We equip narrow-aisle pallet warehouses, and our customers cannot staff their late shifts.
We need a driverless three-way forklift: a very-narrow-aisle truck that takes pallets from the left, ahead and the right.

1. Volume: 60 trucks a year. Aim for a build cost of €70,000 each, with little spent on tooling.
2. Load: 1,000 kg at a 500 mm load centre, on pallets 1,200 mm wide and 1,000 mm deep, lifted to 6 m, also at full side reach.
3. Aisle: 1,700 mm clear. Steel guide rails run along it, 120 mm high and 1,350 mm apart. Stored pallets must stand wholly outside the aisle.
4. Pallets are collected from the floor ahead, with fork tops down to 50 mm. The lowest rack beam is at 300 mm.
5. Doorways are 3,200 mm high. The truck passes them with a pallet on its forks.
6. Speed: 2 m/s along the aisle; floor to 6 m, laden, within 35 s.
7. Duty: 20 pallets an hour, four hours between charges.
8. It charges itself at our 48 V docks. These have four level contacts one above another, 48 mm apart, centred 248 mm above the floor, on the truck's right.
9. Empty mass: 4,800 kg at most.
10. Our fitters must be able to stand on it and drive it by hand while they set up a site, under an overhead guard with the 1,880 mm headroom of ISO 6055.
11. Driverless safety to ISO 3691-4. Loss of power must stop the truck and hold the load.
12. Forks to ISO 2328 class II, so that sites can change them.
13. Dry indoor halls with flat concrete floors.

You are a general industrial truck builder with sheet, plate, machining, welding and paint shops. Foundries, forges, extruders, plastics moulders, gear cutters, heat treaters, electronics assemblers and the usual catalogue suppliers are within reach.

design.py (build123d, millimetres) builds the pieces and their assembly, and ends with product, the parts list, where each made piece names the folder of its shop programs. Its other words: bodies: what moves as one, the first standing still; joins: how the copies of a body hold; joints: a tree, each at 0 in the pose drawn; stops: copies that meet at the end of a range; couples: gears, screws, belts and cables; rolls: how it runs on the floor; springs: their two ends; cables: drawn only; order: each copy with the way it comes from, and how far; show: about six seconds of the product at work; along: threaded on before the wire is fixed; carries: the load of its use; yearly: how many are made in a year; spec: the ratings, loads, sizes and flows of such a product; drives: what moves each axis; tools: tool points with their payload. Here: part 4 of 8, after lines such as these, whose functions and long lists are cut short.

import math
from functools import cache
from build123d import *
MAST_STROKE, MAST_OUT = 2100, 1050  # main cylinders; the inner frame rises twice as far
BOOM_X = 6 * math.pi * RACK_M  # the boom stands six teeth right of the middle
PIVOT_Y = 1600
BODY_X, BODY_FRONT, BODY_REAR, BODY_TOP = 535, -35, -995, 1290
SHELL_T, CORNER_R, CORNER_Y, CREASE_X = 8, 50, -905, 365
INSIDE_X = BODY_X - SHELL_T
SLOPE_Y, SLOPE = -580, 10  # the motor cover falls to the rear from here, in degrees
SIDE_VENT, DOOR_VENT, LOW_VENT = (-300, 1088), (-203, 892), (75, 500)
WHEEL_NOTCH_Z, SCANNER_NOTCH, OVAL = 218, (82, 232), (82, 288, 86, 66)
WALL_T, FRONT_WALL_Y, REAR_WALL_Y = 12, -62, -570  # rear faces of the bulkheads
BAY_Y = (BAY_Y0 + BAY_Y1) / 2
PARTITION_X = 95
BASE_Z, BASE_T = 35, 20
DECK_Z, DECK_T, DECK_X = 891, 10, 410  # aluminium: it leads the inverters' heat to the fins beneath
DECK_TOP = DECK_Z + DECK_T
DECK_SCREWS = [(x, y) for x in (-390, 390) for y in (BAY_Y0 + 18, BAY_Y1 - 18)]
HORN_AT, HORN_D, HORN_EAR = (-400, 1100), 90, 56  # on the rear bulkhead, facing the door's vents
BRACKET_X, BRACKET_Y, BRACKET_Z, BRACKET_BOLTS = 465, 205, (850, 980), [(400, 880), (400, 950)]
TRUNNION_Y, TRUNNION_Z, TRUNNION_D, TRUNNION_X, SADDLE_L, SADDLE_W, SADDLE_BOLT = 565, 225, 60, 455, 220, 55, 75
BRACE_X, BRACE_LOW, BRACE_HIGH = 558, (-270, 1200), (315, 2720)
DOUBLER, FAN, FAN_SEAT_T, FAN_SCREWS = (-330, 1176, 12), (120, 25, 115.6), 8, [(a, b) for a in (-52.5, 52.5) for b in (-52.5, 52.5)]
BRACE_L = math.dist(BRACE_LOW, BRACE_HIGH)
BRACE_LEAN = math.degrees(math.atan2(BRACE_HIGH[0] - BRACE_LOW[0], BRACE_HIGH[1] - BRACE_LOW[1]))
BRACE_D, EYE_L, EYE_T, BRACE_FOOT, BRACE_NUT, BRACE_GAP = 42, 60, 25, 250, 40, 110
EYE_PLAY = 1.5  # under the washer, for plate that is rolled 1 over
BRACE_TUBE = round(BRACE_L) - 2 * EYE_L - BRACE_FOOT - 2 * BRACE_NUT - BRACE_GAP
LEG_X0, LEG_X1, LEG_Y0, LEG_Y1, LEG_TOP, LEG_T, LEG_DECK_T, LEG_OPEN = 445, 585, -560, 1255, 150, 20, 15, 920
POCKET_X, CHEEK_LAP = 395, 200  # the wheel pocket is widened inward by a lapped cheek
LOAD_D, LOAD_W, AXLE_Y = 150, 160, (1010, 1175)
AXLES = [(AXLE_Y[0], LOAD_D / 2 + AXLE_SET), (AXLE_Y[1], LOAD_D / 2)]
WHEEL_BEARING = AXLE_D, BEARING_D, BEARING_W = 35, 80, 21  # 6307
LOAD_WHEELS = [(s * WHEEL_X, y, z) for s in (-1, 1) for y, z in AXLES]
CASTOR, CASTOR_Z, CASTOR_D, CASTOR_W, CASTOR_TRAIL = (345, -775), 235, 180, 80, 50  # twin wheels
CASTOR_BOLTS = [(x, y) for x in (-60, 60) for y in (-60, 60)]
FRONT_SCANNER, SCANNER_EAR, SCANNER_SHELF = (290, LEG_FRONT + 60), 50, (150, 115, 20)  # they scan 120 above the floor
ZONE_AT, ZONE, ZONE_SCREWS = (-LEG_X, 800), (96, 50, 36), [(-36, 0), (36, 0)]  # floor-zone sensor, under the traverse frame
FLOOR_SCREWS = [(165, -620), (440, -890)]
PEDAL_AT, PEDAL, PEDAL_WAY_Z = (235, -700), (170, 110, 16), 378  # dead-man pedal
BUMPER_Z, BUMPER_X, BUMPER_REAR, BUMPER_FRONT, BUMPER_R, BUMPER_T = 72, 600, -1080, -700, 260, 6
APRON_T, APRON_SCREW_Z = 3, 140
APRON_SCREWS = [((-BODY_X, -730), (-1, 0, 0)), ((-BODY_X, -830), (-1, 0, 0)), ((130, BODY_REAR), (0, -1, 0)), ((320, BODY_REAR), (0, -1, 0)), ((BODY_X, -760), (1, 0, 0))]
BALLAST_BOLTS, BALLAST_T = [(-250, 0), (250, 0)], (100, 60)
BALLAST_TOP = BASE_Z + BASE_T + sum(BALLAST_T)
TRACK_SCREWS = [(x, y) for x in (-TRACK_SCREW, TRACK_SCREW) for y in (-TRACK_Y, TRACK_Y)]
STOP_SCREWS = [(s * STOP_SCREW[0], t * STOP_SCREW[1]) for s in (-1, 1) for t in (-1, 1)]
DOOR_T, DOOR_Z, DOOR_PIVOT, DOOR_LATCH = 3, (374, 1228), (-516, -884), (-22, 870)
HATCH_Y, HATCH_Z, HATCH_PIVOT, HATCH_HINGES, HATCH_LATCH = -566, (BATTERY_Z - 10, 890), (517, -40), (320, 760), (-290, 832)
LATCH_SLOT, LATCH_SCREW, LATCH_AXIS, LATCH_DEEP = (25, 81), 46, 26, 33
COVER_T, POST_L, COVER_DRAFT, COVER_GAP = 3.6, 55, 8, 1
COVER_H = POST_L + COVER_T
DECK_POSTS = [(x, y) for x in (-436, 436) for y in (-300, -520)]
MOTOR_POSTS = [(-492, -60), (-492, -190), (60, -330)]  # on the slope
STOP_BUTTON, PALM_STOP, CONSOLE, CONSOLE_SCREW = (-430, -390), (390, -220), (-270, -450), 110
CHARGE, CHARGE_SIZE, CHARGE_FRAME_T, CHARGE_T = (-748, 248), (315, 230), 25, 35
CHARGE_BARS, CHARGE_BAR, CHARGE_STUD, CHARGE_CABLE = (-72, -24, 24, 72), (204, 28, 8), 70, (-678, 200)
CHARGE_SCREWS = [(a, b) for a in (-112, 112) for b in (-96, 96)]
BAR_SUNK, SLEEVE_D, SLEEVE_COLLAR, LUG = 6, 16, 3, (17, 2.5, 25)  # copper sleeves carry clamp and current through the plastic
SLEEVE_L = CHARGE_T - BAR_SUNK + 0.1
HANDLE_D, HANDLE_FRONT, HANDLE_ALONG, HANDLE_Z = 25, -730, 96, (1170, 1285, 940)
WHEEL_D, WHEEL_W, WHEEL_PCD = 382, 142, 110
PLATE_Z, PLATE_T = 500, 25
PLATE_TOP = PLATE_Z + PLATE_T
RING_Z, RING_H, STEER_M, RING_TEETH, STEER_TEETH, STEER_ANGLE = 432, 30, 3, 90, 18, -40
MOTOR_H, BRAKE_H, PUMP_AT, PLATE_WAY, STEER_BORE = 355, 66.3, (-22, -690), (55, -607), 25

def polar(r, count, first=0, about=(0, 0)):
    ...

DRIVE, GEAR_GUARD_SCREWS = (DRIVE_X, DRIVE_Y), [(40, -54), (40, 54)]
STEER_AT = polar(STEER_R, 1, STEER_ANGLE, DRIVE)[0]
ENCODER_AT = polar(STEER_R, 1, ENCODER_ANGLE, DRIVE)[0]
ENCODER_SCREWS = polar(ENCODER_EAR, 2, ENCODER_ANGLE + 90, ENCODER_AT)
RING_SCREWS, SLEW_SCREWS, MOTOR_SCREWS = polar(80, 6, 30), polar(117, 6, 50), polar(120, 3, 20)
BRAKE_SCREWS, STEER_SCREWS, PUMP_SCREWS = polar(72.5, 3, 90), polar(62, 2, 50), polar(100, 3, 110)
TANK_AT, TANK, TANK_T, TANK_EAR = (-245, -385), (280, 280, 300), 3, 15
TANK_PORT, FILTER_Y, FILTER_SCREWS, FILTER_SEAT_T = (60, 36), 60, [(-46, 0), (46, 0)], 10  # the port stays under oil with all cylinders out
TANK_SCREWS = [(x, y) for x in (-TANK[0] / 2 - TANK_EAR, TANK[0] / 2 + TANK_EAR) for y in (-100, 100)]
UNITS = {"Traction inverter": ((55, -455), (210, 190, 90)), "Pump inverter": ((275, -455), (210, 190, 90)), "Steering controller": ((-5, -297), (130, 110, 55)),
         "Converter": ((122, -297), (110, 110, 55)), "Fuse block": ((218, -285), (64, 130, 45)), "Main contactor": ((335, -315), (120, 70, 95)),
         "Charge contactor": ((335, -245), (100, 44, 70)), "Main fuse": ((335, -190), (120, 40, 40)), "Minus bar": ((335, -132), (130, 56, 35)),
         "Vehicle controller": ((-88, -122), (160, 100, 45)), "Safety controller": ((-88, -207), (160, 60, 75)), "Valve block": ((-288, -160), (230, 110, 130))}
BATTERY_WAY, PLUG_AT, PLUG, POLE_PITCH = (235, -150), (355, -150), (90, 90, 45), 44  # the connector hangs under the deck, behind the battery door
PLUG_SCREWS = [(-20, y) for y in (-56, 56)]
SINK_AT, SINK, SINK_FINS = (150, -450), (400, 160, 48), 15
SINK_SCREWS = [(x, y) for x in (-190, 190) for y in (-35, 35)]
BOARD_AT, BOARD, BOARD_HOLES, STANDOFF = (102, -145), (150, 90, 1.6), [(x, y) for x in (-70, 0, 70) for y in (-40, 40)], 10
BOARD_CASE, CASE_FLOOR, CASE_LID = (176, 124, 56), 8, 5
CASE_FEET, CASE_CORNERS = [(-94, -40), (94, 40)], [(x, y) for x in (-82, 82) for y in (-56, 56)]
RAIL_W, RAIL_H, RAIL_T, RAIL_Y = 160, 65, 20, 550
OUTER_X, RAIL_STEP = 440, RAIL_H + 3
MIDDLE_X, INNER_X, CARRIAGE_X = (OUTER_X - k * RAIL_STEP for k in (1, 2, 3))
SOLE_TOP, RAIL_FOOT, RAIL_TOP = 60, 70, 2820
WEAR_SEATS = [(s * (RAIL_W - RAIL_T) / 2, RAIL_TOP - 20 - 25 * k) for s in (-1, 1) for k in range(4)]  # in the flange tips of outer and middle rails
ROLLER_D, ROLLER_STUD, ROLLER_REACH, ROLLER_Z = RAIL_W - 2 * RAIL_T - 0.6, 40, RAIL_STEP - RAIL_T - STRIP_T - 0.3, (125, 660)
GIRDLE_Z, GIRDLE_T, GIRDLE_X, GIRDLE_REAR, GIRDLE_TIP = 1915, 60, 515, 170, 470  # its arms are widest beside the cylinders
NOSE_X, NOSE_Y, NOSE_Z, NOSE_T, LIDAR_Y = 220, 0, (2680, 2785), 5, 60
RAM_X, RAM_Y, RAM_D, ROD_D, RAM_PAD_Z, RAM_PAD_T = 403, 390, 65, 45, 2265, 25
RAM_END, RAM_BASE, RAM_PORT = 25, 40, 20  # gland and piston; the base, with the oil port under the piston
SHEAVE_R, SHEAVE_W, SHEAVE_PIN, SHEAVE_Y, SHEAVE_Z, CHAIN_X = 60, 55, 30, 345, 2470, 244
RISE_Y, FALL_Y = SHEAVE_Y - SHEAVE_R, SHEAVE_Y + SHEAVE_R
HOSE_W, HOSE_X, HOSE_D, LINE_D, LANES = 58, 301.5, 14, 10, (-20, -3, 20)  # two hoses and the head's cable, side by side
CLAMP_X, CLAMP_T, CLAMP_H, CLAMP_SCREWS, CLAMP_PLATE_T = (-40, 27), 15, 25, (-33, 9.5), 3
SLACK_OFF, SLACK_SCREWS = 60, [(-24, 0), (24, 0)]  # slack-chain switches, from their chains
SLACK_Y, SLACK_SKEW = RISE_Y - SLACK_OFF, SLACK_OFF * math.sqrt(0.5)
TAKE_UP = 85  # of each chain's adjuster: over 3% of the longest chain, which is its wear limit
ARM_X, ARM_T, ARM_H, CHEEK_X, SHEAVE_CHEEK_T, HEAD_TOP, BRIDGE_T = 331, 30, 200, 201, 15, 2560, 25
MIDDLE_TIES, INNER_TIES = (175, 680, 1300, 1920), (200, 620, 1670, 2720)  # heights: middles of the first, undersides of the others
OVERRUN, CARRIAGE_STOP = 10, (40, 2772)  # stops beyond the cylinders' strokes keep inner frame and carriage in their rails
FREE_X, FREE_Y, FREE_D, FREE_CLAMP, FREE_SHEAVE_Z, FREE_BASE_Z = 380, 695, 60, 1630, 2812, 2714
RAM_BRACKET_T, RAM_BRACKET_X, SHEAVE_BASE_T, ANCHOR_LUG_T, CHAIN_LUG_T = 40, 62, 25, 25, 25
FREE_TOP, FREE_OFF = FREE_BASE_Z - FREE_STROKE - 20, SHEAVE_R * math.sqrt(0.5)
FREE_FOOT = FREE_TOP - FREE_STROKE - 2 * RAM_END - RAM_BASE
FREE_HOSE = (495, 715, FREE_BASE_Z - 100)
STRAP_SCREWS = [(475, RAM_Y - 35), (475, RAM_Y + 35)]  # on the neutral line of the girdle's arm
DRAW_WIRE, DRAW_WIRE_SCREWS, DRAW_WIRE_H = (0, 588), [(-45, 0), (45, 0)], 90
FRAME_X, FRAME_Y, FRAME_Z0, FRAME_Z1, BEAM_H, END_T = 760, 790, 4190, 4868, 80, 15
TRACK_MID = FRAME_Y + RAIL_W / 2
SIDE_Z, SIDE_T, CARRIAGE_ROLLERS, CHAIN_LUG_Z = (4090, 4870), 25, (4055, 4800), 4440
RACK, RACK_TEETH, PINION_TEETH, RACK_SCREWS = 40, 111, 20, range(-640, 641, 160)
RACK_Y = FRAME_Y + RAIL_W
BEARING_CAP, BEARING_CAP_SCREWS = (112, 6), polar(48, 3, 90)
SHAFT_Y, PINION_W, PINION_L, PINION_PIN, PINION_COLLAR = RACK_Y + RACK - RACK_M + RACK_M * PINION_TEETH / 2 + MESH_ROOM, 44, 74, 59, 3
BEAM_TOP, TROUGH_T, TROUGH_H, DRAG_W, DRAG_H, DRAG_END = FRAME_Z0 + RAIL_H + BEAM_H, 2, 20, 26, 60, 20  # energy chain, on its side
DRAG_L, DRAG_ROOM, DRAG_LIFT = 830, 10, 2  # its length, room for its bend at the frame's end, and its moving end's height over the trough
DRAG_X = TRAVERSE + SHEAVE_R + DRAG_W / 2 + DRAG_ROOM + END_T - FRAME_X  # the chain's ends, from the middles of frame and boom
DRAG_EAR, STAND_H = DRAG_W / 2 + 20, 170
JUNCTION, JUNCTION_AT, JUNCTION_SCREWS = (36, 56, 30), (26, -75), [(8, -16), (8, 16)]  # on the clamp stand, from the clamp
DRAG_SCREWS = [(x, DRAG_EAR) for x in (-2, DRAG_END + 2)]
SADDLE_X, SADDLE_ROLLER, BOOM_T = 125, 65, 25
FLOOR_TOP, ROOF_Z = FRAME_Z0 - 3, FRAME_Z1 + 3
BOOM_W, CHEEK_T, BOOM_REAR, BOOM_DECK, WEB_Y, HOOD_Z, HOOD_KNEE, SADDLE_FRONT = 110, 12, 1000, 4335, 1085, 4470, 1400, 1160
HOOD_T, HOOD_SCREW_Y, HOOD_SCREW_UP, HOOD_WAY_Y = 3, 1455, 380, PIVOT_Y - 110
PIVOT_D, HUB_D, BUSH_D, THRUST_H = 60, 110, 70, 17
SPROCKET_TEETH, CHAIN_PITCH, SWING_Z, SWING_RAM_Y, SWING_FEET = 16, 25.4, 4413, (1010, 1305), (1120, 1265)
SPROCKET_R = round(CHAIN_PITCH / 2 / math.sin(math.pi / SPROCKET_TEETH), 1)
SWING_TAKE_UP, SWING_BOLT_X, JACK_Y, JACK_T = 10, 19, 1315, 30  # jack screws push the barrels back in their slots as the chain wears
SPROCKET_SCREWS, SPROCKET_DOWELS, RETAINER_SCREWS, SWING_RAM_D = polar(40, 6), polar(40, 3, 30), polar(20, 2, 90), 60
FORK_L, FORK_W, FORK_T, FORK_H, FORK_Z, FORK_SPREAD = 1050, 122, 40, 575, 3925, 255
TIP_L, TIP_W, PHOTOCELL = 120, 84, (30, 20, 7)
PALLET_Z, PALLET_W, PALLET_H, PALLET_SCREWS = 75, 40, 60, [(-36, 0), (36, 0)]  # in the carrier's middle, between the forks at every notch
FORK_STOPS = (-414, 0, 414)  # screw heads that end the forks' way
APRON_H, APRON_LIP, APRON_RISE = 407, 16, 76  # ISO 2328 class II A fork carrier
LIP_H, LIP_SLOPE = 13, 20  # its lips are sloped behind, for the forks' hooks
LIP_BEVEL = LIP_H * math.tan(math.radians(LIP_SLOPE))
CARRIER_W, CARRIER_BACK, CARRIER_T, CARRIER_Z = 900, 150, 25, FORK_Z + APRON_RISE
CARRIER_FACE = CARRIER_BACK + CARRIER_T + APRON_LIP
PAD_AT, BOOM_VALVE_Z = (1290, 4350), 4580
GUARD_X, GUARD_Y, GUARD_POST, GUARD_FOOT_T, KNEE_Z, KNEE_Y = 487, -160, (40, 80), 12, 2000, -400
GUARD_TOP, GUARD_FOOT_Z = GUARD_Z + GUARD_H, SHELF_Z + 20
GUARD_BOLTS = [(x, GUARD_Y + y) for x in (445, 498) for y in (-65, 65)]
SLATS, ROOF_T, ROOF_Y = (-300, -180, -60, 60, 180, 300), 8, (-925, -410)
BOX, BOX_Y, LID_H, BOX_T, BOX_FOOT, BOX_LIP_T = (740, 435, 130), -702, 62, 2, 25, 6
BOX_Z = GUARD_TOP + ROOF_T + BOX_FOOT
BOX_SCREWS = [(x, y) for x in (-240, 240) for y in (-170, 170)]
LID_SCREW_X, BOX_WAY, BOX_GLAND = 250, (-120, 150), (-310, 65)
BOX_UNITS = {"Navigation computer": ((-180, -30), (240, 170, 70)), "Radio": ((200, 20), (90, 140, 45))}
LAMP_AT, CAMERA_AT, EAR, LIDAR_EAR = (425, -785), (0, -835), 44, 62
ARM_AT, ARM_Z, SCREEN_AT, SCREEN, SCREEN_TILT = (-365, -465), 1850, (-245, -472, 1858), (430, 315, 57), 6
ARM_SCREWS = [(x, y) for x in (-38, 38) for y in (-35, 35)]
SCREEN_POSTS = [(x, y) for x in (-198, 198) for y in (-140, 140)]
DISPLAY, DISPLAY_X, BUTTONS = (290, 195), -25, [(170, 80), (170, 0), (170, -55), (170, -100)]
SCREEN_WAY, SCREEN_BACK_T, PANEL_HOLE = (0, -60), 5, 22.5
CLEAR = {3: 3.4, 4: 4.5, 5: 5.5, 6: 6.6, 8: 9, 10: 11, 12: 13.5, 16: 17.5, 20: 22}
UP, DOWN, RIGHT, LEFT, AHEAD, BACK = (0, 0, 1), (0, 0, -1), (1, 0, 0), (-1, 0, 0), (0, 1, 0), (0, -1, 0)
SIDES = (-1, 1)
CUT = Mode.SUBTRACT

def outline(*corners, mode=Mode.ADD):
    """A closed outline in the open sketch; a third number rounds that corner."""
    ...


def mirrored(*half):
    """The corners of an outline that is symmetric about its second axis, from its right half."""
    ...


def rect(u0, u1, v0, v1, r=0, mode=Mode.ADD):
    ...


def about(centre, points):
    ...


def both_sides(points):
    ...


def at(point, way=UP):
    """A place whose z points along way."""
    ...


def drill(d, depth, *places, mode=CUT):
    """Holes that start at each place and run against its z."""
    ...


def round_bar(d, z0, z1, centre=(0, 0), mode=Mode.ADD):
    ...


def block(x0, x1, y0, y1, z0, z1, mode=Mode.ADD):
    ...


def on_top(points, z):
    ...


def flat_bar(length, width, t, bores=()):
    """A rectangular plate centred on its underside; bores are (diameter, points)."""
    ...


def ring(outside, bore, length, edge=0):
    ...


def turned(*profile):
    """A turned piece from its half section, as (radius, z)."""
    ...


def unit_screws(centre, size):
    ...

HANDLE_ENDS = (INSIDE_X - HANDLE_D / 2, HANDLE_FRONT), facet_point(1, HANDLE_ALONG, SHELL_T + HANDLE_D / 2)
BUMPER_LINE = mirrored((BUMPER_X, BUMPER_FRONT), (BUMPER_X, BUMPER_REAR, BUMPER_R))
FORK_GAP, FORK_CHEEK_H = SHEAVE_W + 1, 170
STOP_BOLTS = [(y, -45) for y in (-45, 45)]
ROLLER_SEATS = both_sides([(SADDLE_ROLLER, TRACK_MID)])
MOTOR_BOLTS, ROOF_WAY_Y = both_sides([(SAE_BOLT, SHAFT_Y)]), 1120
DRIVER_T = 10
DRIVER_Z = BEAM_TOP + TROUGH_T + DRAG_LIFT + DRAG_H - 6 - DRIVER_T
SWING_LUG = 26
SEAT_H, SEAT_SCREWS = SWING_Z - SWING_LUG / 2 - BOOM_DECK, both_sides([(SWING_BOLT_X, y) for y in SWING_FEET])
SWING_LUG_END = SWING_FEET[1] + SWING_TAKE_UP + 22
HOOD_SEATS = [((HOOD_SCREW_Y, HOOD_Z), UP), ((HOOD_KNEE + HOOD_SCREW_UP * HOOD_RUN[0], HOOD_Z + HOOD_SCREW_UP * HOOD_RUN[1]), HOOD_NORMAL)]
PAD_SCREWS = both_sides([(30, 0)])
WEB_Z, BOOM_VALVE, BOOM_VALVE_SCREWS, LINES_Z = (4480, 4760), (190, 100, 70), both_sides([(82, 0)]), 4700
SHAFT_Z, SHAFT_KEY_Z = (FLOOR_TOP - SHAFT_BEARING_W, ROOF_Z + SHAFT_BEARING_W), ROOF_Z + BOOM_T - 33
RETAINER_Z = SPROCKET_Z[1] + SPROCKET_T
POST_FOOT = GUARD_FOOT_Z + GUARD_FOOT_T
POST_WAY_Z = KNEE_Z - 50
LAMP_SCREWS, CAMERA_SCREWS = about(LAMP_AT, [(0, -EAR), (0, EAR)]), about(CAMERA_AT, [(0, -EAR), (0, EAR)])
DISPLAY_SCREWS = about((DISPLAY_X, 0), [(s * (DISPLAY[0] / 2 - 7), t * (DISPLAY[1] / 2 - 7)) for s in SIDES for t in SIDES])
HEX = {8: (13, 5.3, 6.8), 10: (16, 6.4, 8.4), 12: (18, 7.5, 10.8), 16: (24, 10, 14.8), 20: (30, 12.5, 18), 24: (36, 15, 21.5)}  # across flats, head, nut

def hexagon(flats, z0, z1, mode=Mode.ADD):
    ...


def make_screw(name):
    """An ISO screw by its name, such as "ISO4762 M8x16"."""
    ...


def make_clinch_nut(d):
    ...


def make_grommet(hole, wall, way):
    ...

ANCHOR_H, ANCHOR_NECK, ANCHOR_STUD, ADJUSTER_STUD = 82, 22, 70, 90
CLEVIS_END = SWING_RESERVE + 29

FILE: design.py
def make_fork():  # origin at the back of the heel, blade to -x
    top, tip, throat = APRON_RISE + APRON_H, -FORK_L - FORK_T, APRON_LIP + 0.4
    with BuildPart() as fork:
        with BuildSketch(Plane.XZ):
            outline((0, 0, 45), (0, FORK_H), (-FORK_T + 8, FORK_H), (-FORK_T, FORK_H - 12), (-FORK_T, FORK_T, 18), (tip, FORK_T), (tip, FORK_T - 10), (-520, 0))
            outline((0, top), (throat - LIP_BEVEL, top), (throat, top - LIP_H), (throat, top - 15), (40, top - 15), (40, top + 30, 10), (0, top + 38))
            outline((0, APRON_RISE - 0.4), (throat - LIP_BEVEL, APRON_RISE - 0.4), (throat, APRON_RISE - 0.4 + LIP_H), (throat, APRON_RISE + 14), (40, APRON_RISE + 14), (40, 50, 8), (0, 46))
        extrude(amount=FORK_W / 2, both=True)
        with BuildSketch():
            rect(tip - 10, tip + TIP_L + 20, -FORK_W, FORK_W)
            outline(*[(x, y, *r) for y, x, *r in mirrored((FORK_W / 2 + 4, tip + TIP_L + 24), (TIP_W / 2, tip + TIP_L, 10), (TIP_W / 2, tip, 28))], mode=CUT)
        extrude(amount=FORK_T + 1, mode=CUT)
        block(tip, tip + PHOTOCELL[0] + 2, -PHOTOCELL[1] / 2, PHOTOCELL[1] / 2, 0, FORK_T - 3, CUT)
        block(0, APRON_LIP, -10, 10, top + 30, top + 42)  # seat of the lock pin
        drill(12.4, 45 + LIP_H, Pos(APRON_LIP / 2, 0, top + 45))
    return fork.part


def make_fork_pin():
    return turned((0, -11), (5, -11), (6, -10), (6, 42), (7.5, 42), (7.5, 70), (0, 70))


def make_fork_photocell():  # origin as the fork's
    tip = -FORK_L - FORK_T
    with BuildPart() as cell:
        block(tip + 2, tip + 2 + PHOTOCELL[0], -PHOTOCELL[1] / 2, PHOTOCELL[1] / 2, FORK_T - 3 - PHOTOCELL[2], FORK_T - 3)
    return cell.part


def make_pallet_sensor():  # z = 0 on the carrier's back; it looks along -z, flush with the carrier's face
    with BuildPart() as sensor:
        block(-PALLET_W / 2, PALLET_W / 2, -PALLET_H / 2, PALLET_H / 2, 2 - CARRIER_T - APRON_LIP, 20)
        block(-44, 44, -20, 20, 0, 5)
        drill(CLEAR[5], 5, *on_top(PALLET_SCREWS, 5))
    return sensor.part


BALL_D, BALL_CIRCLE = 9.525, 36.25
RACE_T = (THRUST_H - 0.55 * BALL_D) / 2


def make_thrust_seat():  # housing washer, with the cage and its balls
    with BuildPart() as seat:
        add(ring(85, 62, RACE_T))
        with Locations((0, 0, THRUST_H / 2)):
            Cylinder(BALL_CIRCLE + 0.58 * BALL_D, 0.35 * BALL_D)
            Cylinder(BALL_CIRCLE - 0.58 * BALL_D, 0.4 * BALL_D, mode=CUT)
            with PolarLocations(BALL_CIRCLE, 21):
                Sphere(BALL_D / 2)
    return seat.part


def make_thrust_washer():
    with BuildPart() as washer:
        add(ring(84.8, PIVOT_D, RACE_T))
        with Locations((0, 0, THRUST_H / 2 + 0.17)):
            Torus(BALL_CIRCLE, 0.52 * BALL_D, mode=CUT)
    return washer.part


def make_magnet_screw():
    with BuildPart() as screw:
        round_bar(12, -24, 0)
        hexagon(19, 0, 12)
    return screw.part


# ======== Bought units: sensors and controls
def flanged(profile, span, bolt, t=4):
    """A round unit on a flange with two screw holes along x."""
    with BuildPart() as unit:
        with BuildSketch():
            SlotCenterToCenter(2 * span, 5 * bolt)
        extrude(amount=t)
        add(turned(*profile))
        drill(CLEAR[bolt], t, *on_top(both_sides([(span, 0)]), t))
    return unit.part


def make_swing_encoder():
    return flanged([(0, -16), (14, -16), (14, 0), (29, 0), (29, 38), (0, 38)], 36, 4)


def make_navigation_scanner():
    return flanged([(0, 0), (36, 0), (36, 30), (56, 34), (56, 42), (34, 48), (34, 95, 10), (0, 95)], LIDAR_EAR, 5)


def make_signal_lamp():
    return flanged([(0, 0), (22, 0), (22, 72), (38, 76), (38, 86), (30, 90), (30, 140, 16), (0, 140)], EAR, 5)


def make_horn():
    return flanged([(0, 0), (HORN_D / 2, 0), (HORN_D / 2, 55, 3), (38, 55), (12, 35), (0, 35)], HORN_EAR, 5)


def make_camera():
    return flanged([(0, 0), (14, 0), (14, 80), (34, 84), (34, 150, 22), (0, 150)], EAR, 5)


def make_rear_scanner():
    with BuildPart() as scanner:
        block(-30, 30, -28, 28, -45, 0)
        add(turned((0, -45), (27, -45), (22, -72), (30, -74), (30, -86), (0, -86)))
        drill(4, 10, *on_top(both_sides([(20, 0)]), 0))
    return scanner.part


def make_front_scanner():
    return flanged([(0, 0), (40, 0), (40, 48), (32, 50), (36, 82), (38, 84), (38, 92, 4), (0, 92)], SCANNER_EAR, 5)


def make_zone_sensor():  # looks up through its window
    with BuildPart() as sensor:
        add(flat_bar(ZONE[0], ZONE[1], 5, [(CLEAR[5], ZONE_SCREWS)]))
        with BuildSketch():
            RectangleRounded(ZONE[0] - 40, ZONE[1], 5)
        extrude(amount=ZONE[2])
        drill(30, 2, Pos(0, 0, ZONE[2]))
    return sensor.part


def make_draw_wire():
    with BuildPart() as unit:
        block(-55, 55, -25, 25, 0, 6)
        block(-33, 33, -25, 72, 0, DRAW_WIRE_H)
        drill(CLEAR[6], 6, *on_top(DRAW_WIRE_SCREWS, 6))
    return unit.part


def make_button(head=0):
    """A 22 mm panel control: threaded neck, bezel, and a flush button or a mushroom head."""
    top = [(9, 11), (9, 20), (head / 2, 20, 1.5), (head / 2, 39, 9), (0, 39)] if head else [(11.25, 11), (11.25, 10.5), (0, 10.5)]
    return turned((0, -19), (10, -19), (10, -13), (11, -13), (11, 0), (14.75, 0), (14.75, 11, 1.2), *top)


def make_key_switch():
    with BuildPart() as switch:
        add(make_button())
        block(-10, 10, -1.5, 1.5, 10, 34)
    return switch.part


def make_contact_block(poles, length, deep):  # clips on a control's neck
    with BuildPart() as contacts:
        block(-14.75, 14.75, -14.75, 14.75, -21, -13)
        block(-5 * poles, 5 * poles, -length / 2, length / 2, -deep, -21)
        round_bar(20, -19, -13, mode=CUT)
    return contacts.part


def make_console():
    with BuildPart() as console:
        with BuildSketch(Plane.YZ):
            outline((-65, 0), (65, 0), (65, 85, 20), (-65, 35, 15))
        extrude(amount=CONSOLE_SCREW - 18, both=True)
        block(-CONSOLE_SCREW - 12, CONSOLE_SCREW + 12, -20, 20, 0, 10)
        drill(6, 10, *on_top(both_sides([(CONSOLE_SCREW, 0)]), 10))
    return console.part


def make_display():
    with BuildPart() as display:
        with BuildSketch():
            RectangleRounded(*DISPLAY, 5)
        extrude(amount=6)
        block(-DISPLAY[0] / 2 + 17, DISPLAY[0] / 2 - 17, -DISPLAY[1] / 2 + 17, DISPLAY[1] / 2 - 17, -38, 0)
        block(-DISPLAY[0] / 2 + 26, DISPLAY[0] / 2 - 26, -DISPLAY[1] / 2 + 24, DISPLAY[1] / 2 - 24, 4, 6, CUT)
        drill(CLEAR[4], 6, *on_top(about((-DISPLAY_X, 0), DISPLAY_SCREWS), 6))
    return display.part


def hinge_half(z0, z1, turn):
    """The drop-shaped body of a weld-on hinge; its tail stands 10 from the axis."""
    with BuildSketch(Plane.XY.offset(z0), mode=Mode.PRIVATE) as drop:
        Circle(8)
        with Locations(Rot(0, 0, turn)):
            Polygon((0, -7), (10, -3), (10, 3), (0, 7), align=None)
    extrude(drop.sketch, amount=z1 - z0)


def make_hinge_pin():
    with BuildPart() as half:
        hinge_half(-40, 0, -90)
        round_bar(9.9, 0, 24)
    return half.part


def make_hinge_socket():
    with BuildPart() as half:
        hinge_half(0, 40, 0)
        round_bar(10.1, 0, 26, mode=CUT)
    return half.part


def make_latch_body():
    with BuildPart() as body:
        with BuildSketch():
            RectangleRounded(32, 104, 8)
        extrude(amount=3)
        with BuildSketch():
            RectangleRounded(LATCH_SLOT[0] - 1, LATCH_SLOT[1] - 1, 6)
        extrude(amount=0.2 - LATCH_DEEP)
        drill(10.1, 40, Pos(0, LATCH_AXIS, 3))
        drill(CLEAR[4], 3, *on_top([(0, s * LATCH_SCREW) for s in SIDES], 3))
    return body.part


def make_latch_lever():  # origin on its spindle
    with BuildPart() as lever:
        with BuildSketch(Plane.XY.offset(3.1)):
            rect(-11, 11, -62, 11, 9)
        extrude(amount=7)
        round_bar(10, -LATCH_DEEP, 4)
        block(-4, 4, -4, 4, -LATCH_DEEP - 3.9, -LATCH_DEEP)
        round_bar(5, -LATCH_DEEP - 4, -LATCH_DEEP + 10, mode=CUT)
    return lever.part


def make_bumper_edge():
    with BuildPart() as edge:
        with BuildLine():
            FilletPolyline(*[c[:2] for c in BUMPER_LINE], radius=BUMPER_R)
        with BuildSketch(Plane.XZ.offset(-BUMPER_FRONT)):
            with Locations((BUMPER_X + 2, BUMPER_T / 2)):
                Ellipse(20, 14)
            rect(BUMPER_X - 30, BUMPER_X, 0, BUMPER_T, mode=CUT)
        sweep()
    return edge.part


def make_hip_pad():
    with BuildPart() as pad:
        with BuildSketch(Plane.YZ):
            outline((-872, 800, 25), (-835, 800, 15), (-740, 900, 20), (-740, 945, 15), (-872, 945, 15))
        extrude(amount=75)
        fillet(pad.faces().sort_by(Axis.X)[0].edges(), 12)
    return pad.part


# ======== Places
MIDDLE, INNER, BOOM = Pos(0, 0, MAST_OUT), Pos(0, 0, 2 * MAST_OUT), Pos(BOOM_X, 0, 0)
INNER_UP = 2 * MAST_OUT
CARRIER = Pos(BOOM_X, PIVOT_Y, 0)
STEERED, AXLE = Pos(*DRIVE, 0), at((*DRIVE, WHEEL_D / 2), RIGHT)
PINION = Pos(*STEER_AT, RING_Z - 1) * Rot(0, 0, 180 / STEER_TEETH)
GEAR_GUARD = Pos(*STEER_AT, PLATE_Z) * Rot(0, 0, STEER_ANGLE)
ENCODER = Pos(*ENCODER_AT, PLATE_TOP)
CASTOR_TOP = Pos(*CASTOR, CASTOR_Z)
CASTOR_WHEELS = [at((CASTOR[0] + s * (CASTOR_W + 2) / 2, CASTOR[1] - CASTOR_TRAIL, CASTOR_D / 2), RIGHT) for s in SIDES]
FRONT_SCANNERS = on_top(both_sides([FRONT_SCANNER]), BASE_Z + SCANNER_SHELF[2])
ZONE_SEAT = Pos(*ZONE_AT, LEG_TOP)
HORN_SEAT = at((HORN_AT[0], REAR_WALL_Y, HORN_AT[1]), BACK)
PLUGGED, CASED_BOARD = Pos(*PLUG_AT, DECK_Z), Pos(*BOARD_AT, DECK_TOP)
SLOPED = Pos(0, SLOPE_Y, BODY_TOP) * Rot(SLOPE, 0, 0)
CHARGER = at((BODY_X, *CHARGE), RIGHT)
CHARGE_FACE = CHARGE_FRAME_T + CHARGE_T
BAR_TOP, SLEEVE_Z = CHARGE_FACE - BAR_SUNK + CHARGE_BAR[2], CHARGE_FACE - BAR_SUNK - SLEEVE_L
STUDS = both_sides([(CHARGE_STUD, b) for b in CHARGE_BARS])
LUGS = [CHARGER * Pos(CHARGE_STUD, b, SLEEVE_Z - SLEEVE_COLLAR) * Rot(0, 0, turn) for b, turn in zip(CHARGE_BARS, (135, -135))]
CONTACT_NUTS = [CHARGER * Pos(a, b, SLEEVE_Z - SLEEVE_COLLAR - HEX[8][2] - LUG[1] * (a > 0 > b)) for a, b in STUDS]
LATCHES = [at((DOOR_LATCH[0], BODY_REAR, DOOR_LATCH[1]), BACK), at((BODY_X, *HATCH_LATCH), RIGHT)]
FACING = Pos(*SCREEN_AT) * Rot(0, SCREEN_TILT, 0) * at((0, 0, 0), RIGHT)
CASE = FACING * Rot(0, 180, 0)
BOXED = Pos(0, BOX_Y, BOX_Z)
TANKED = Pos(*TANK_AT, DECK_TOP + 4)
SCANNER = Pos(0, BODY_REAR + SHELL_T, SCANNER_NOTCH[1])
FLIP, ROLL, HALF_TURN = Rot(0, 180, 0), Rot(180, 0, 0), Rot(0, 0, 180)
COVER_TOP, ROOF_TOP = BODY_TOP + COVER_H, GUARD_TOP + ROOF_T
FLOOR_Z = CASTOR_Z + 120
BRACES = [Pos(s * BRACE_X, *BRACE_LOW) * Rot(-BRACE_LEAN, 0, 0) for s in SIDES]
BRACE_NUTS = (EYE_L + BRACE_FOOT, BRACE_L - EYE_L - BRACE_TUBE)
BRACE_MID = sum(BRACE_NUTS) / 2
STUD_END = BRACE_X + EYE_T / 2 + EYE_PLAY
STUD_ENDS = [at((s * STUD_END, *p), (s, 0, 0)) for p in (BRACE_LOW, BRACE_HIGH) for s in SIDES]
HEADS = [INNER * Pos(s * FREE_X, FREE_Y, FREE_BASE_Z) * Rot(0, 0, -s * 45) for s in SIDES]
HEAD_AXLE = FREE_SHEAVE_Z - FREE_BASE_Z
MAIN_SHEAVES = [MIDDLE * at((s * CHAIN_X, SHEAVE_Y, SHEAVE_Z), (s, 0, 0)) for s in SIDES]
FREE_SHEAVES = [head * at((0, 0, HEAD_AXLE), AHEAD) for head in HEADS]
HOSE_SHEAVES = [MIDDLE * at((s * HOSE_X, SHEAVE_Y, SHEAVE_Z), (s, 0, 0)) for s in SIDES] + [INNER * at(FREE_HOSE, RIGHT)]
MAIN_PINS = [MIDDLE * at((s * CHEEK_X, SHEAVE_Y, SHEAVE_Z), (-s, 0, 0)) for s in SIDES]
FREE_PINS = [p * Pos(0, 0, FORK_GAP / 2 + 10) for p in FREE_SHEAVES]
HOSE_PIN = HOSE_SHEAVES[2] * FLIP * Pos(0, 0, HOSE_W / 2 + 8.5)
ROLLERS = [*[MIDDLE * at((s * MIDDLE_X, RAIL_Y, z), (s, 0, 0)) for s in SIDES for z in ROLLER_Z],
           *[INNER * at((s * INNER_X, RAIL_Y, z), (s, 0, 0)) for s in SIDES for z in ROLLER_Z],
           *[at((s * CARRIAGE_X, RAIL_Y, z), (s, 0, 0)) for s in SIDES for z in CARRIAGE_ROLLERS],
           *[BOOM * at((*p, z), way) * Rot(0, 0, 90) for z, way in ((FLOOR_TOP, UP), (ROOF_Z, DOWN)) for p in ROLLER_SEATS]]
WEAR_PLUGS = [at((s * (x - RAIL_H), RAIL_Y + y, z + up), (-s, 0, 0)) for x, up in ((OUTER_X, 0), (MIDDLE_X, MAST_OUT)) for s in SIDES for y, z in WEAR_SEATS]
ANCHORS = [*[(s * CHAIN_X, RISE_Y, GIRDLE_Z + GIRDLE_T) for s in SIDES], *[(s * CHAIN_X, FALL_Y, INNER_TIES[0] + INNER_UP) for s in SIDES],
           *[(s * (FREE_X + FREE_OFF), FREE_Y - FREE_OFF, FREE_CLAMP + RAM_BRACKET_T + INNER_UP) for s in SIDES], *[(s * (FREE_X - FREE_OFF), FREE_Y + FREE_OFF, CHAIN_LUG_Z + CHAIN_LUG_T) for s in SIDES]]
ANCHOR_BACKS = [Pos(*p) * Pos(0, 0, -(GIRDLE_T, ANCHOR_LUG_T, RAM_BRACKET_T, CHAIN_LUG_T)[k // 2]) * FLIP for k, p in enumerate(ANCHORS)]
ANCHOR_TURNS = (0, 0, 0, 0, -45, 45, -45, 45)  # their pins lie along the sheaves' axes
ADJUSTED, PLAIN = (0, 1, 4, 5), (2, 3, 6, 7)  # each chain has its adjuster at the end that is reached from the floor
ANCHOR_COPIES = [f"Chain adjuster-{ADJUSTED.index(k) + 1}" if k in ADJUSTED else f"Chain anchor-{PLAIN.index(k) + 1}" for k in range(len(ANCHORS))]
ANCHOR_SEATS = [Pos(*p) * Rot(0, 0, turn) for p, turn in zip(ANCHORS, ANCHOR_TURNS)]
SWITCH_STANDS = on_top(both_sides([(CHAIN_X, SLACK_Y)]), GIRDLE_Z + GIRDLE_T)
SLACK_SWITCHES = [*[p * Pos(0, 0, TAKE_UP) for p in SWITCH_STANDS], *[Pos(*ANCHORS[k]) * Rot(0, 0, -s * 135) * Pos(0, -SLACK_OFF, 0) for k, s in enumerate(SIDES, 6)]]
CLAMPS = [*[Pos(s * HOSE_X, RISE_Y, GIRDLE_Z + GIRDLE_T / 2) * Rot(180, 180 * (s < 0), 0) for s in SIDES],
          *[INNER * Pos(s * HOSE_X, FALL_Y, INNER_TIES[0] - ANCHOR_LUG_T / 2) * Rot(0, 180 * (s < 0), 0) for s in SIDES],
          INNER * Pos(FREE_HOSE[0], FREE_HOSE[1] - SHEAVE_R, FREE_FOOT - RAM_BRACKET_T / 2), Pos(FREE_HOSE[0], FREE_HOSE[1] + SHEAVE_R, BEAM_TOP + STAND_H - CLAMP_H / 2 - 2)]
DRAG_Z = BEAM_TOP + TROUGH_T
JUNCTION_SEAT = CLAMPS[5] * at((JUNCTION_AT[0], CLAMP_T, JUNCTION_AT[1]), BACK)
DRAG_BEND = Pos((BOOM_X + math.pi * SHEAVE_R - DRAG_L) / 2 + DRAG_X, TRACK_MID, DRAG_Z)
DRAG_ENDS = [Pos(DRAG_X, TRACK_MID - SHEAVE_R, DRAG_Z), BOOM * Pos(DRAG_X + DRAG_END, TRACK_MID + SHEAVE_R, DRIVER_Z + DRIVER_T + 6) * FLIP]
SPINDLE, SHAFT_BEARINGS = BOOM * Pos(0, SHAFT_Y, ROOF_Z + BOOM_T), [BOOM * Pos(0, SHAFT_Y, z) for z in (SHAFT_Z[0], ROOF_Z)]
SHAFT_FOOT = BOOM * Pos(0, SHAFT_Y, FLOOR_TOP - BOOM_T)

TRACK_BACKS = [(FRAME_Z0 + RAIL_H, -1), (FRAME_Z1 - RAIL_H, 1)]
STOPS = [Pos(s * FRAME_X - 10 * (s < 0), TRACK_MID, z) * at((0, 0, 0), RIGHT) * Rot(0, 0, 180 * (t < 0)) for s in SIDES for z, t in TRACK_BACKS]
RACK_Z = (FRAME_Z0 + 2 + RACK / 2, FRAME_Z1 - 2 - RACK / 2)
LEDGE_Z = (RACK_Z[0] + RACK / 2, RACK_Z[1] - RACK / 2 - 15)
SWING_RAMS = [BOOM * Location(Plane((s * SPROCKET_R, SWING_RAM_Y[1], SWING_Z), (-s, 0, 0), AHEAD)) for s in SIDES]
PADS = [BOOM * at((s * BOOM_W, *PAD_AT), (s, 0, 0)) for s in SIDES]
WEB = BOOM * at((0, WEB_Y, sum(WEB_Z) / 2), AHEAD) * HALF_TURN
BOOM_VALVE_SEAT = WEB * Pos(0, BOOM_VALVE_Z - sum(WEB_Z) / 2, CHEEK_T)
PALLET_SEAT = CARRIER * at((-CARRIER_BACK, 0, CARRIER_Z + PALLET_Z), RIGHT)
FORKS = [CARRIER * Pos(-CARRIER_FACE, s * FORK_SPREAD, FORK_Z) for s in SIDES]
HANDLE = Pos(*HANDLE_ENDS[0], HANDLE_Z[0]) * Rot(0, 0, math.degrees(math.atan2(HANDLE_ENDS[1][1] - HANDLE_ENDS[0][1], HANDLE_ENDS[1][0] - HANDLE_ENDS[0][0])))
FORK_PINS = [p * Pos(APRON_LIP / 2, 0, APRON_RISE + APRON_H) for p in FORKS]
FILTER = TANKED * Pos(0, FILTER_Y, TANK[2] + FILTER_SEAT_T)
FAN_SEAT = at((INSIDE_X - FAN_SEAT_T, *SIDE_VENT), LEFT)
BEARINGS = [at(p, RIGHT) * Pos(0, 0, z) for p in LOAD_WHEELS for z in (-LOAD_W / 2, LOAD_W / 2 - BEARING_W)]
STOP_BUTTONS = on_top([STOP_BUTTON, PALM_STOP], COVER_TOP)


def pair(x, t, y=0, z=0):
    """Left and right places of a plate t thick whose inner face is x from the middle."""
    return [Pos(-x - t, y, z), Pos(x, y, z)]


def upright_pair(x, t, y, z):
    return [p * at((0, 0, 0), RIGHT) for p in pair(x, t, y, z)]


def level_pair(x, y, z, t):
    """Left and right places of a level plate; the left one is turned over."""
    return [Pos(-x, y, z + t) * FLIP, Pos(x, y, z)]


def across(y, z):
    """A plate that stands across the truck with its front face at y."""
    return at((0, y, z), BACK)


def along_x(x, y, z):
    """A bar whose length runs from x to the right."""
    return at((x, y, z), RIGHT)


def rails(x, z):
    return [Pos(-x, RAIL_Y, z) * HALF_TURN, Pos(x, RAIL_Y, z)]


def on(place, points, z):
    return [place * p for p in on_top(points, z)]


def copies(piece, places):
    return [place * piece for place in places]


COVER_SEATS = on_top(DECK_POSTS, COVER_TOP) + on(SLOPED, MOTOR_POSTS, COVER_H)
GROMMETS = {  # name: hole, wall, cable way, places on the wall's outside
    "Nose grommet": (25, NOSE_T, 10, [at((0, LIDAR_Y, NOSE_Z[0] - NOSE_T), DOWN)]),
    "Hood grommet": (16, HOOD_T, 7, [BOOM * Pos(0, HOOD_WAY_Y, HOOD_Z + HOOD_T)]),
    "Post grommet": (20, 5, 15, [at((s * GUARD_X, GUARD_Y - GUARD_POST[1] / 2, POST_WAY_Z), BACK) for s in SIDES]),
    "Screen grommet": (20, SCREEN_BACK_T, 8, [CASE * Pos(*SCREEN_WAY, SCREEN[2] + SCREEN_BACK_T)]),
    "Roof grommet": (20, ROOF_T + 6, 8, [Pos(*ARM_AT, ROOF_TOP)]),
    "Box grommet": (30, BOX_T, 12, [BOXED * at((BOX_GLAND[0], BOX[1] / 2, BOX_GLAND[1]), AHEAD)]),
    "Pedal grommet": (16, SHELL_T, 6, [at((PARTITION_X, PEDAL_AT[1], PEDAL_WAY_Z), LEFT)]),
}
SCREWS = {  # name: standard, places; all go in with medium thread-locker, but for those of covers and lids
    "Ballast bolt": ("ISO4762 M20x180", on_top(about((0, BAY_Y), BALLAST_BOLTS), BALLAST_TOP)),
    "Track screw": ("ISO4762 M10x30", on_top(about((0, BAY_Y), TRACK_SCREWS), BALLAST_TOP + 5) + on_top(about((0, BAY_Y), STOP_SCREWS), BALLAST_TOP + 6)),
    "Axle set screw": ("ISO4026 M8x20", [at((s * (LEG_X1 - LEG_T / 2), y, z - AXLE_D / 2 - 19.99), DOWN) for s in SIDES for y, z in AXLES]),
    "Castor bolt": ("ISO4017 M12x30", on_top(about(CASTOR, CASTOR_BOLTS), CASTOR_Z + 20)),
    "Floor screw": ("ISO10642 M12x130", on_top(FLOOR_SCREWS, FLOOR_Z + 12)),
    "Pedal screw": ("ISO7380 M6x16", on_top(unit_screws(PEDAL_AT, PEDAL), FLOOR_Z + 18)),
    "Front scanner screw": ("ISO4762 M5x16", [p for seat in FRONT_SCANNERS for p in on(seat, both_sides([(SCANNER_EAR, 0)]), 4)]),
    "Zone sensor screw": ("ISO4762 M5x16", on(ZONE_SEAT, ZONE_SCREWS, 5)),
    "Apron screw": ("ISO7380 M6x16", [at((*p, APRON_SCREW_Z), way) for p, way in APRON_SCREWS]),
    "Scanner bracket screw": ("ISO7380 M6x16", [at((s * 18, BODY_REAR, SCANNER_NOTCH[1] + 18), BACK) for s in SIDES]),
    "Scanner screw": ("ISO7380 M4x10", on(SCANNER, both_sides([(20, -35)]), -4)),
    "Charge screw": ("ISO7380 M8x70", on(CHARGER, CHARGE_SCREWS, CHARGE_FACE + 2)),
    "Contact screw": ("ISO10642 M8x55", on(CHARGER, STUDS, BAR_TOP)),
    "Wheel bolt": ("ISO4017 M12x35", [p * FLIP for p in on(AXLE, polar(WHEEL_PCD / 2, 5), 2)]),
    "Ring screw": ("ISO4762 M10x70", on(STEERED, RING_SCREWS, PLATE_Z - 17)),
    "Slewing screw": ("ISO4762 M10x45", on(STEERED, SLEW_SCREWS, PLATE_TOP)),
    "Motor screw": ("ISO4762 M12x35", on_top(about(DRIVE, MOTOR_SCREWS) + about(PUMP_AT, PUMP_SCREWS), PLATE_TOP + 15)),
    "Brake screw": ("ISO4762 M8x80", on(STEERED, BRAKE_SCREWS, PLATE_TOP + MOTOR_H + BRAKE_H)),
    "Steering screw": ("ISO4762 M10x30", on_top(about(STEER_AT, STEER_SCREWS), PLATE_TOP + 12)),
    "Steering encoder screw": ("ISO4762 M5x16", on_top(ENCODER_SCREWS, PLATE_TOP + 4)),
    "Horn screw": ("ISO4762 M5x12", on(HORN_SEAT, both_sides([(HORN_EAR, 0)]), 4)),
    "Deck screw": ("ISO4762 M8x20", on_top(DECK_SCREWS, DECK_TOP)),
    "Tank screw": ("ISO4762 M8x14", on(TANKED, TANK_SCREWS, 0)),
    "Filter screw": ("ISO4762 M5x16", on(FILTER, FILTER_SCREWS, 9)),
    "Fan screw": ("ISO4762 M4x35", on(FAN_SEAT, FAN_SCREWS, FAN[1] + 4)),
    "Gear guard screw": ("ISO4762 M6x14", [p * FLIP for p in on(GEAR_GUARD, GEAR_GUARD_SCREWS, -3)]),
    "Unit screw": ("ISO4762 M6x14", on_top([p for unit in UNITS.values() for p in unit_screws(*unit)], DECK_TOP + 6)),
    "Under-deck screw": ("ISO4762 M6x14", [at((*p, DECK_Z - 6), DOWN) for p in about(PLUG_AT, PLUG_SCREWS) + about(SINK_AT, SINK_SCREWS)]),
    "Board screw": ("ISO4762 M3x6", on(CASED_BOARD, BOARD_HOLES, CASE_FLOOR + STANDOFF + BOARD[2])),
    "Board case screw": ("ISO4762 M4x12", on(CASED_BOARD, CASE_FEET, 4) + on(CASED_BOARD, CASE_CORNERS, BOARD_CASE[2] + CASE_LID)),
    "Door pivot screw": ("ISO4762 M8x16", [at((*DOOR_PIVOT, DOOR_Z[0] - 9.6), DOWN), Pos(*DOOR_PIVOT, DOOR_Z[1] + 9)]),  # their tips are plain pins
    "Door latch screw": ("ISO7380 M4x12", on(LATCHES[0], [(0, s * LATCH_SCREW) for s in SIDES], 3)),
    "Latch screw": ("ISO7380 M4x10", on(LATCHES[1], [(0, s * LATCH_SCREW) for s in SIDES], 3)),
    "Cam screw": ("ISO7380 M5x12", [latch * Pos(0, LATCH_AXIS, -LATCH_DEEP - 4) * FLIP for latch in LATCHES]),
    "Cover screw": ("ISO7380 M6x16", [p * Pos(0, 0, 1.6) for p in COVER_SEATS]),
    "Console screw": ("ISO7380 M6x12", [at((*p, BODY_TOP + POST_L), DOWN) for p in about(CONSOLE, both_sides([(CONSOLE_SCREW, 0)]))]),
    "Trunnion bolt": ("ISO4017 M16x90", on_top(both_sides([(TRUNNION_X + SADDLE_W / 2, TRUNNION_Y + s * SADDLE_BOLT) for s in SIDES]), TRUNNION_Z + 55)),
    "Band bolt": ("ISO4017 M16x40", [at((x, BRACKET_Y, z), BACK) for x, z in both_sides(BRACKET_BOLTS)]),
    "Brace bolt": ("ISO4017 M12x25", [p * Pos(0, 0, 3) for p in STUD_ENDS]),
    "Barrel screw": ("ISO10642 M12x45", [at((s * RAM_X, RAM_Y, BASE_Z), DOWN) for s in SIDES]),
    "Strap screw": ("ISO4017 M8x25", on_top(both_sides(STRAP_SCREWS), GIRDLE_Z + GIRDLE_T + 6)),
    "Rod bolt": ("ISO4017 M20x55", on(MIDDLE, both_sides([(RAM_X, RAM_Y)]), RAM_PAD_Z + RAM_PAD_T)),
    "Ram foot bolt": ("ISO4017 M12x60", [INNER * at((s * FREE_X, FREE_Y, FREE_FOOT - RAM_BRACKET_T), DOWN) for s in SIDES]),
    "Carriage stop": ("ISO4762 M16x20", [INNER * at((s * (INNER_X - RAIL_T), RAIL_Y + s * CARRIAGE_STOP[0], CARRIAGE_STOP[1]), (-s, 0, 0)) for s in SIDES]),
    "Clamp screw": ("ISO7380 M6x45", [clamp * at((x, -CLAMP_T - CLAMP_PLATE_T, 0), BACK) for clamp in CLAMPS for x in CLAMP_SCREWS]),
    "Slack switch screw": ("ISO4762 M5x16", [p for seat in SLACK_SWITCHES for p in on(seat, SLACK_SCREWS, 5)]),
    "Junction screw": ("ISO4762 M4x40", on(JUNCTION_SEAT, JUNCTION_SCREWS, JUNCTION[2])),
    "Chain end screw": ("ISO4762 M5x14", on(DRAG_ENDS[0], DRAG_SCREWS, 6) + [p * FLIP for p in on(DRAG_ENDS[1], DRAG_SCREWS, 0)]),
    "Draw wire screw": ("ISO4762 M6x14", on_top(about(DRAW_WIRE, DRAW_WIRE_SCREWS), SOLE_TOP + 6)),
    "Lidar screw": ("ISO4762 M5x10", on_top(both_sides([(LIDAR_EAR, LIDAR_Y)]), NOSE_Z[1] + NOSE_T + 4)),
    "Rack screw": ("ISO4762 M10x35", [at((x, RACK_Y + 15, z), way) for z, way in ((LEDGE_Z[0] + 15, UP), (LEDGE_Z[1], DOWN)) for x in RACK_SCREWS]),
    "Stop bolt": ("ISO4017 M10x25", [at((s * (FRAME_X + 10), TRACK_MID + y, z - 35 * t), (s, 0, 0)) for s in SIDES for z, t in TRACK_BACKS for y, _ in STOP_BOLTS]),
    "Traverse motor screw": ("ISO4762 M12x35", on(BOOM, MOTOR_BOLTS, ROOF_Z + BOOM_T + 14)),
    "Bearing cap screw": ("ISO4762 M6x20", [p * FLIP for p in on(SHAFT_FOOT, BEARING_CAP_SCREWS, -BEARING_CAP[1])]),
    "Swing ram screw": ("ISO4762 M16x55", on(BOOM, SEAT_SCREWS, SWING_Z + SWING_LUG / 2 + 3)),
    "Jack screw": ("ISO4017 M12x70", [BOOM * at((s * SWING_BOLT_X, SWING_LUG_END + 70, SWING_Z), AHEAD) for s in SIDES]),
    "Boom valve screw": ("ISO4762 M6x80", on(BOOM_VALVE_SEAT, BOOM_VALVE_SCREWS, BOOM_VALVE[2])),
    "Pallet sensor screw": ("ISO4762 M5x16", on(PALLET_SEAT, PALLET_SCREWS, 5)),
    "Hood screw": ("ISO7380 M6x16", [BOOM * at((s * (BOOM_W - CHEEK_T / 2), *p), way) * Pos(0, 0, HOOD_T) for p, way in HOOD_SEATS for s in SIDES]),
    "Encoder screw": ("ISO4762 M4x10", on(CARRIER, both_sides([(36, 0)]), HOOD_Z + HOOD_T + 4)),
    "Pad screw": ("ISO10642 M6x50", [p for pad in PADS for p in on(pad, PAD_SCREWS, CARRIER_BACK - BOOM_W)]),
    "Sprocket screw": ("ISO4762 M10x90", on(CARRIER, SPROCKET_SCREWS, RETAINER_Z + 8)),
    "Retainer screw": ("ISO4762 M10x20", on(CARRIER, RETAINER_SCREWS, RETAINER_Z + 8)),
    "Fork stop": ("ISO4762 M10x16", on(CARRIER, [(-CARRIER_BACK - CARRIER_T / 2, y) for y in FORK_STOPS], CARRIER_Z + APRON_H - APRON_LIP)),
    "Guard bolt": ("ISO4017 M12x30", on_top(both_sides(GUARD_BOLTS), POST_FOOT)),
    "Box screw": ("ISO4762 M8x35", on(BOXED, BOX_SCREWS, BOX_T)),
    "Box unit screw": ("ISO4762 M4x10", on(BOXED, [p for unit in BOX_UNITS.values() for p in unit_screws(*unit)], BOX_T + 6)),
    "Lid screw": ("ISO7380 M5x8", [BOXED * at((s * LID_SCREW_X, t * BOX[1] / 2, BOX[2] + 13), (0, t, 0)) for t in SIDES for s in SIDES]),
    "Arm screw": ("ISO4762 M8x14", [at((*p, GUARD_TOP - 6), DOWN) for p in about(ARM_AT, ARM_SCREWS)]),
    "Roof unit screw": ("ISO4762 M5x12", on_top(LAMP_SCREWS, ROOF_TOP + 4) + [at((*p, GUARD_TOP - 4), DOWN) for p in CAMERA_SCREWS]),
    "Case screw": ("ISO7380 M6x12", on(CASE, SCREEN_POSTS, SCREEN[2] + SCREEN_BACK_T)),
    "Display screw": ("ISO7380 M4x10", on(FACING, DISPLAY_SCREWS, 6)),
}
CLINCHED = {  # nuts pressed into thin sheet: their screw, its size and its grip, the sheet
    "Apron nut": ("Apron screw", 6, SHELL_T + APRON_T, "Bumper apron-1"),
    "Scanner bracket nut": ("Scanner bracket screw", 6, SHELL_T + 3, "Scanner bracket-1"),
    "Encoder nut": ("Encoder screw", 4, HOOD_T + 4, "Boom hood-1"),
    "Box unit nut": ("Box unit screw", 4, BOX_T + 6, "Roof box-1"),
    "Display nut": ("Display screw", 4, BOX_T + 6, "Screen case-1"),
}


def behind(screw, grip):
    return [p * Pos(0, 0, -grip) * FLIP for p in SCREWS[screw][1]]


def clinch_nuts(name):
    screw, d, grip, _ = CLINCHED[name]
    return copies(make_clinch_nut(d), behind(screw, grip))


def screws(name):
    return copies(make_screw(SCREWS[name][0]), SCREWS[name][1])


def grommets(name):
    return copies(make_grommet(*GROMMETS[name][:3]), GROMMETS[name][3])


# ======== Chains, hoses and cables
def route(d, finish, *corners, bend=None):
    """A cable along straight runs. A corner is (x, y, z) on the body named last; it is rounded to its own radius, to bend, or to 3.2 diameters."""
    body, points, radii, through = "chassis", [], [], []
    for corner in corners:
        if isinstance(corner, str):
            body = corner
        else:
            points.append((body, Vector(*corner[:3])))
            radii.append(corner[3] if len(corner) > 3 else bend or 3.2 * d)
    ways = [(b - a).normalized() for (_, a), (_, b) in zip(points, points[1:])]
    for k, (body, p) in enumerate(points):
        before, after = ways[max(k - 1, 0)], ways[min(k, len(ways) - 1)]
        back = radii[k] * math.tan(math.radians(before.get_angle(after)) / 2)
        for q, way in ((p - before * back, before), (p + after * back, after)):
            if not through or math.dist(through[-1][1], tuple(q)) > 1:
                through.append([body, [round(v, 1) for v in q], [round(v, 3) for v in way]])
    return {"d": d, "finish": finish, "through": through}


def arch(d, finish, start, z, *points):
    """Up from a terminal to height z, level through the points, and down to the last one."""
    return route(d, finish, start, *[(p[0], p[1], z) for p in (start, *points)], points[-1])


def terminal(name, dx=0, dy=0):
    """A place on the top of a unit on the deck or in the roof box."""
    if name in UNITS:
        (x, y), size = UNITS[name]
        return (x + dx, y + dy, DECK_TOP + size[2])
    (x, y), size = BOX_UNITS[name]
    return (x + dx, BOX_Y + y + dy, BOX_Z + BOX_T + size[2])


CHAIN, HOSE, PLUS, MINUS, PHASE, SIGNAL = "blackened steel", "black rubber", "red rubber", "black rubber", "orange rubber", "dark grey rubber"
MAINS_D, CLEVIS_Y, MAIN_CREST = 18, SWING_RAM_Y[1] + CLEVIS_END, SHEAVE_Z + MAST_OUT + SHEAVE_R
FREE_CREST, HOSE_CREST = FREE_SHEAVE_Z + INNER_UP + SHEAVE_R, FREE_HOSE[2] + INNER_UP + SHEAVE_R
UNDER_Z, PORT_Z = [RAIL_FOOT + INNER_UP + z for z in (38, 22, 6)], FREE_FOOT + INNER_UP + RAM_PORT
DRAG_LANES, RISER_X = (44, 27, 12), (54, 70, 84)  # of each line: height in the energy chain, place in the boom
BOOM_VALVE_TOP, BOOM_PORT_Y = BOOM_VALVE_Z + BOOM_VALVE[1] / 2, (WEB_Y + CHEEK_T + 15, WEB_Y + CHEEK_T + 55)
MOTOR_TOP, BOARD_TOP = PLATE_TOP + MOTOR_H, DECK_TOP + CASE_FLOOR + STANDOFF + BOARD[2]
CHARGE_END, ROOF_WAY = BODY_X + BAR_TOP - 55, (BOX_WAY[0], BOX_Y + BOX_WAY[1])
PLUG_Z, BEHIND_X = DECK_Z - PLUG[2] / 2 - 1, BOOM_X - CARRIER_BACK + 10
CHEEK_LEAD_X, SLACK_LEAD_Z = POCKET_X - LEG_T - 6, GIRDLE_Z + GIRDLE_T + TAKE_UP + 30


def spot(place):
    return [round(v, 3) for v in place.position]


def chain_end(k):
    return (*ANCHORS[k][:2], ANCHORS[k][2] + ANCHOR_H + TAKE_UP * (k in ADJUSTED))


def over_mast(x, z):
    """Up the mast, over a sheave of the middle frame and down to the inner frame's foot."""
    return [(x, RISE_Y, z), "middle mast", (x, RISE_Y, MAIN_CREST), (x, FALL_Y, MAIN_CREST), "inner mast"]
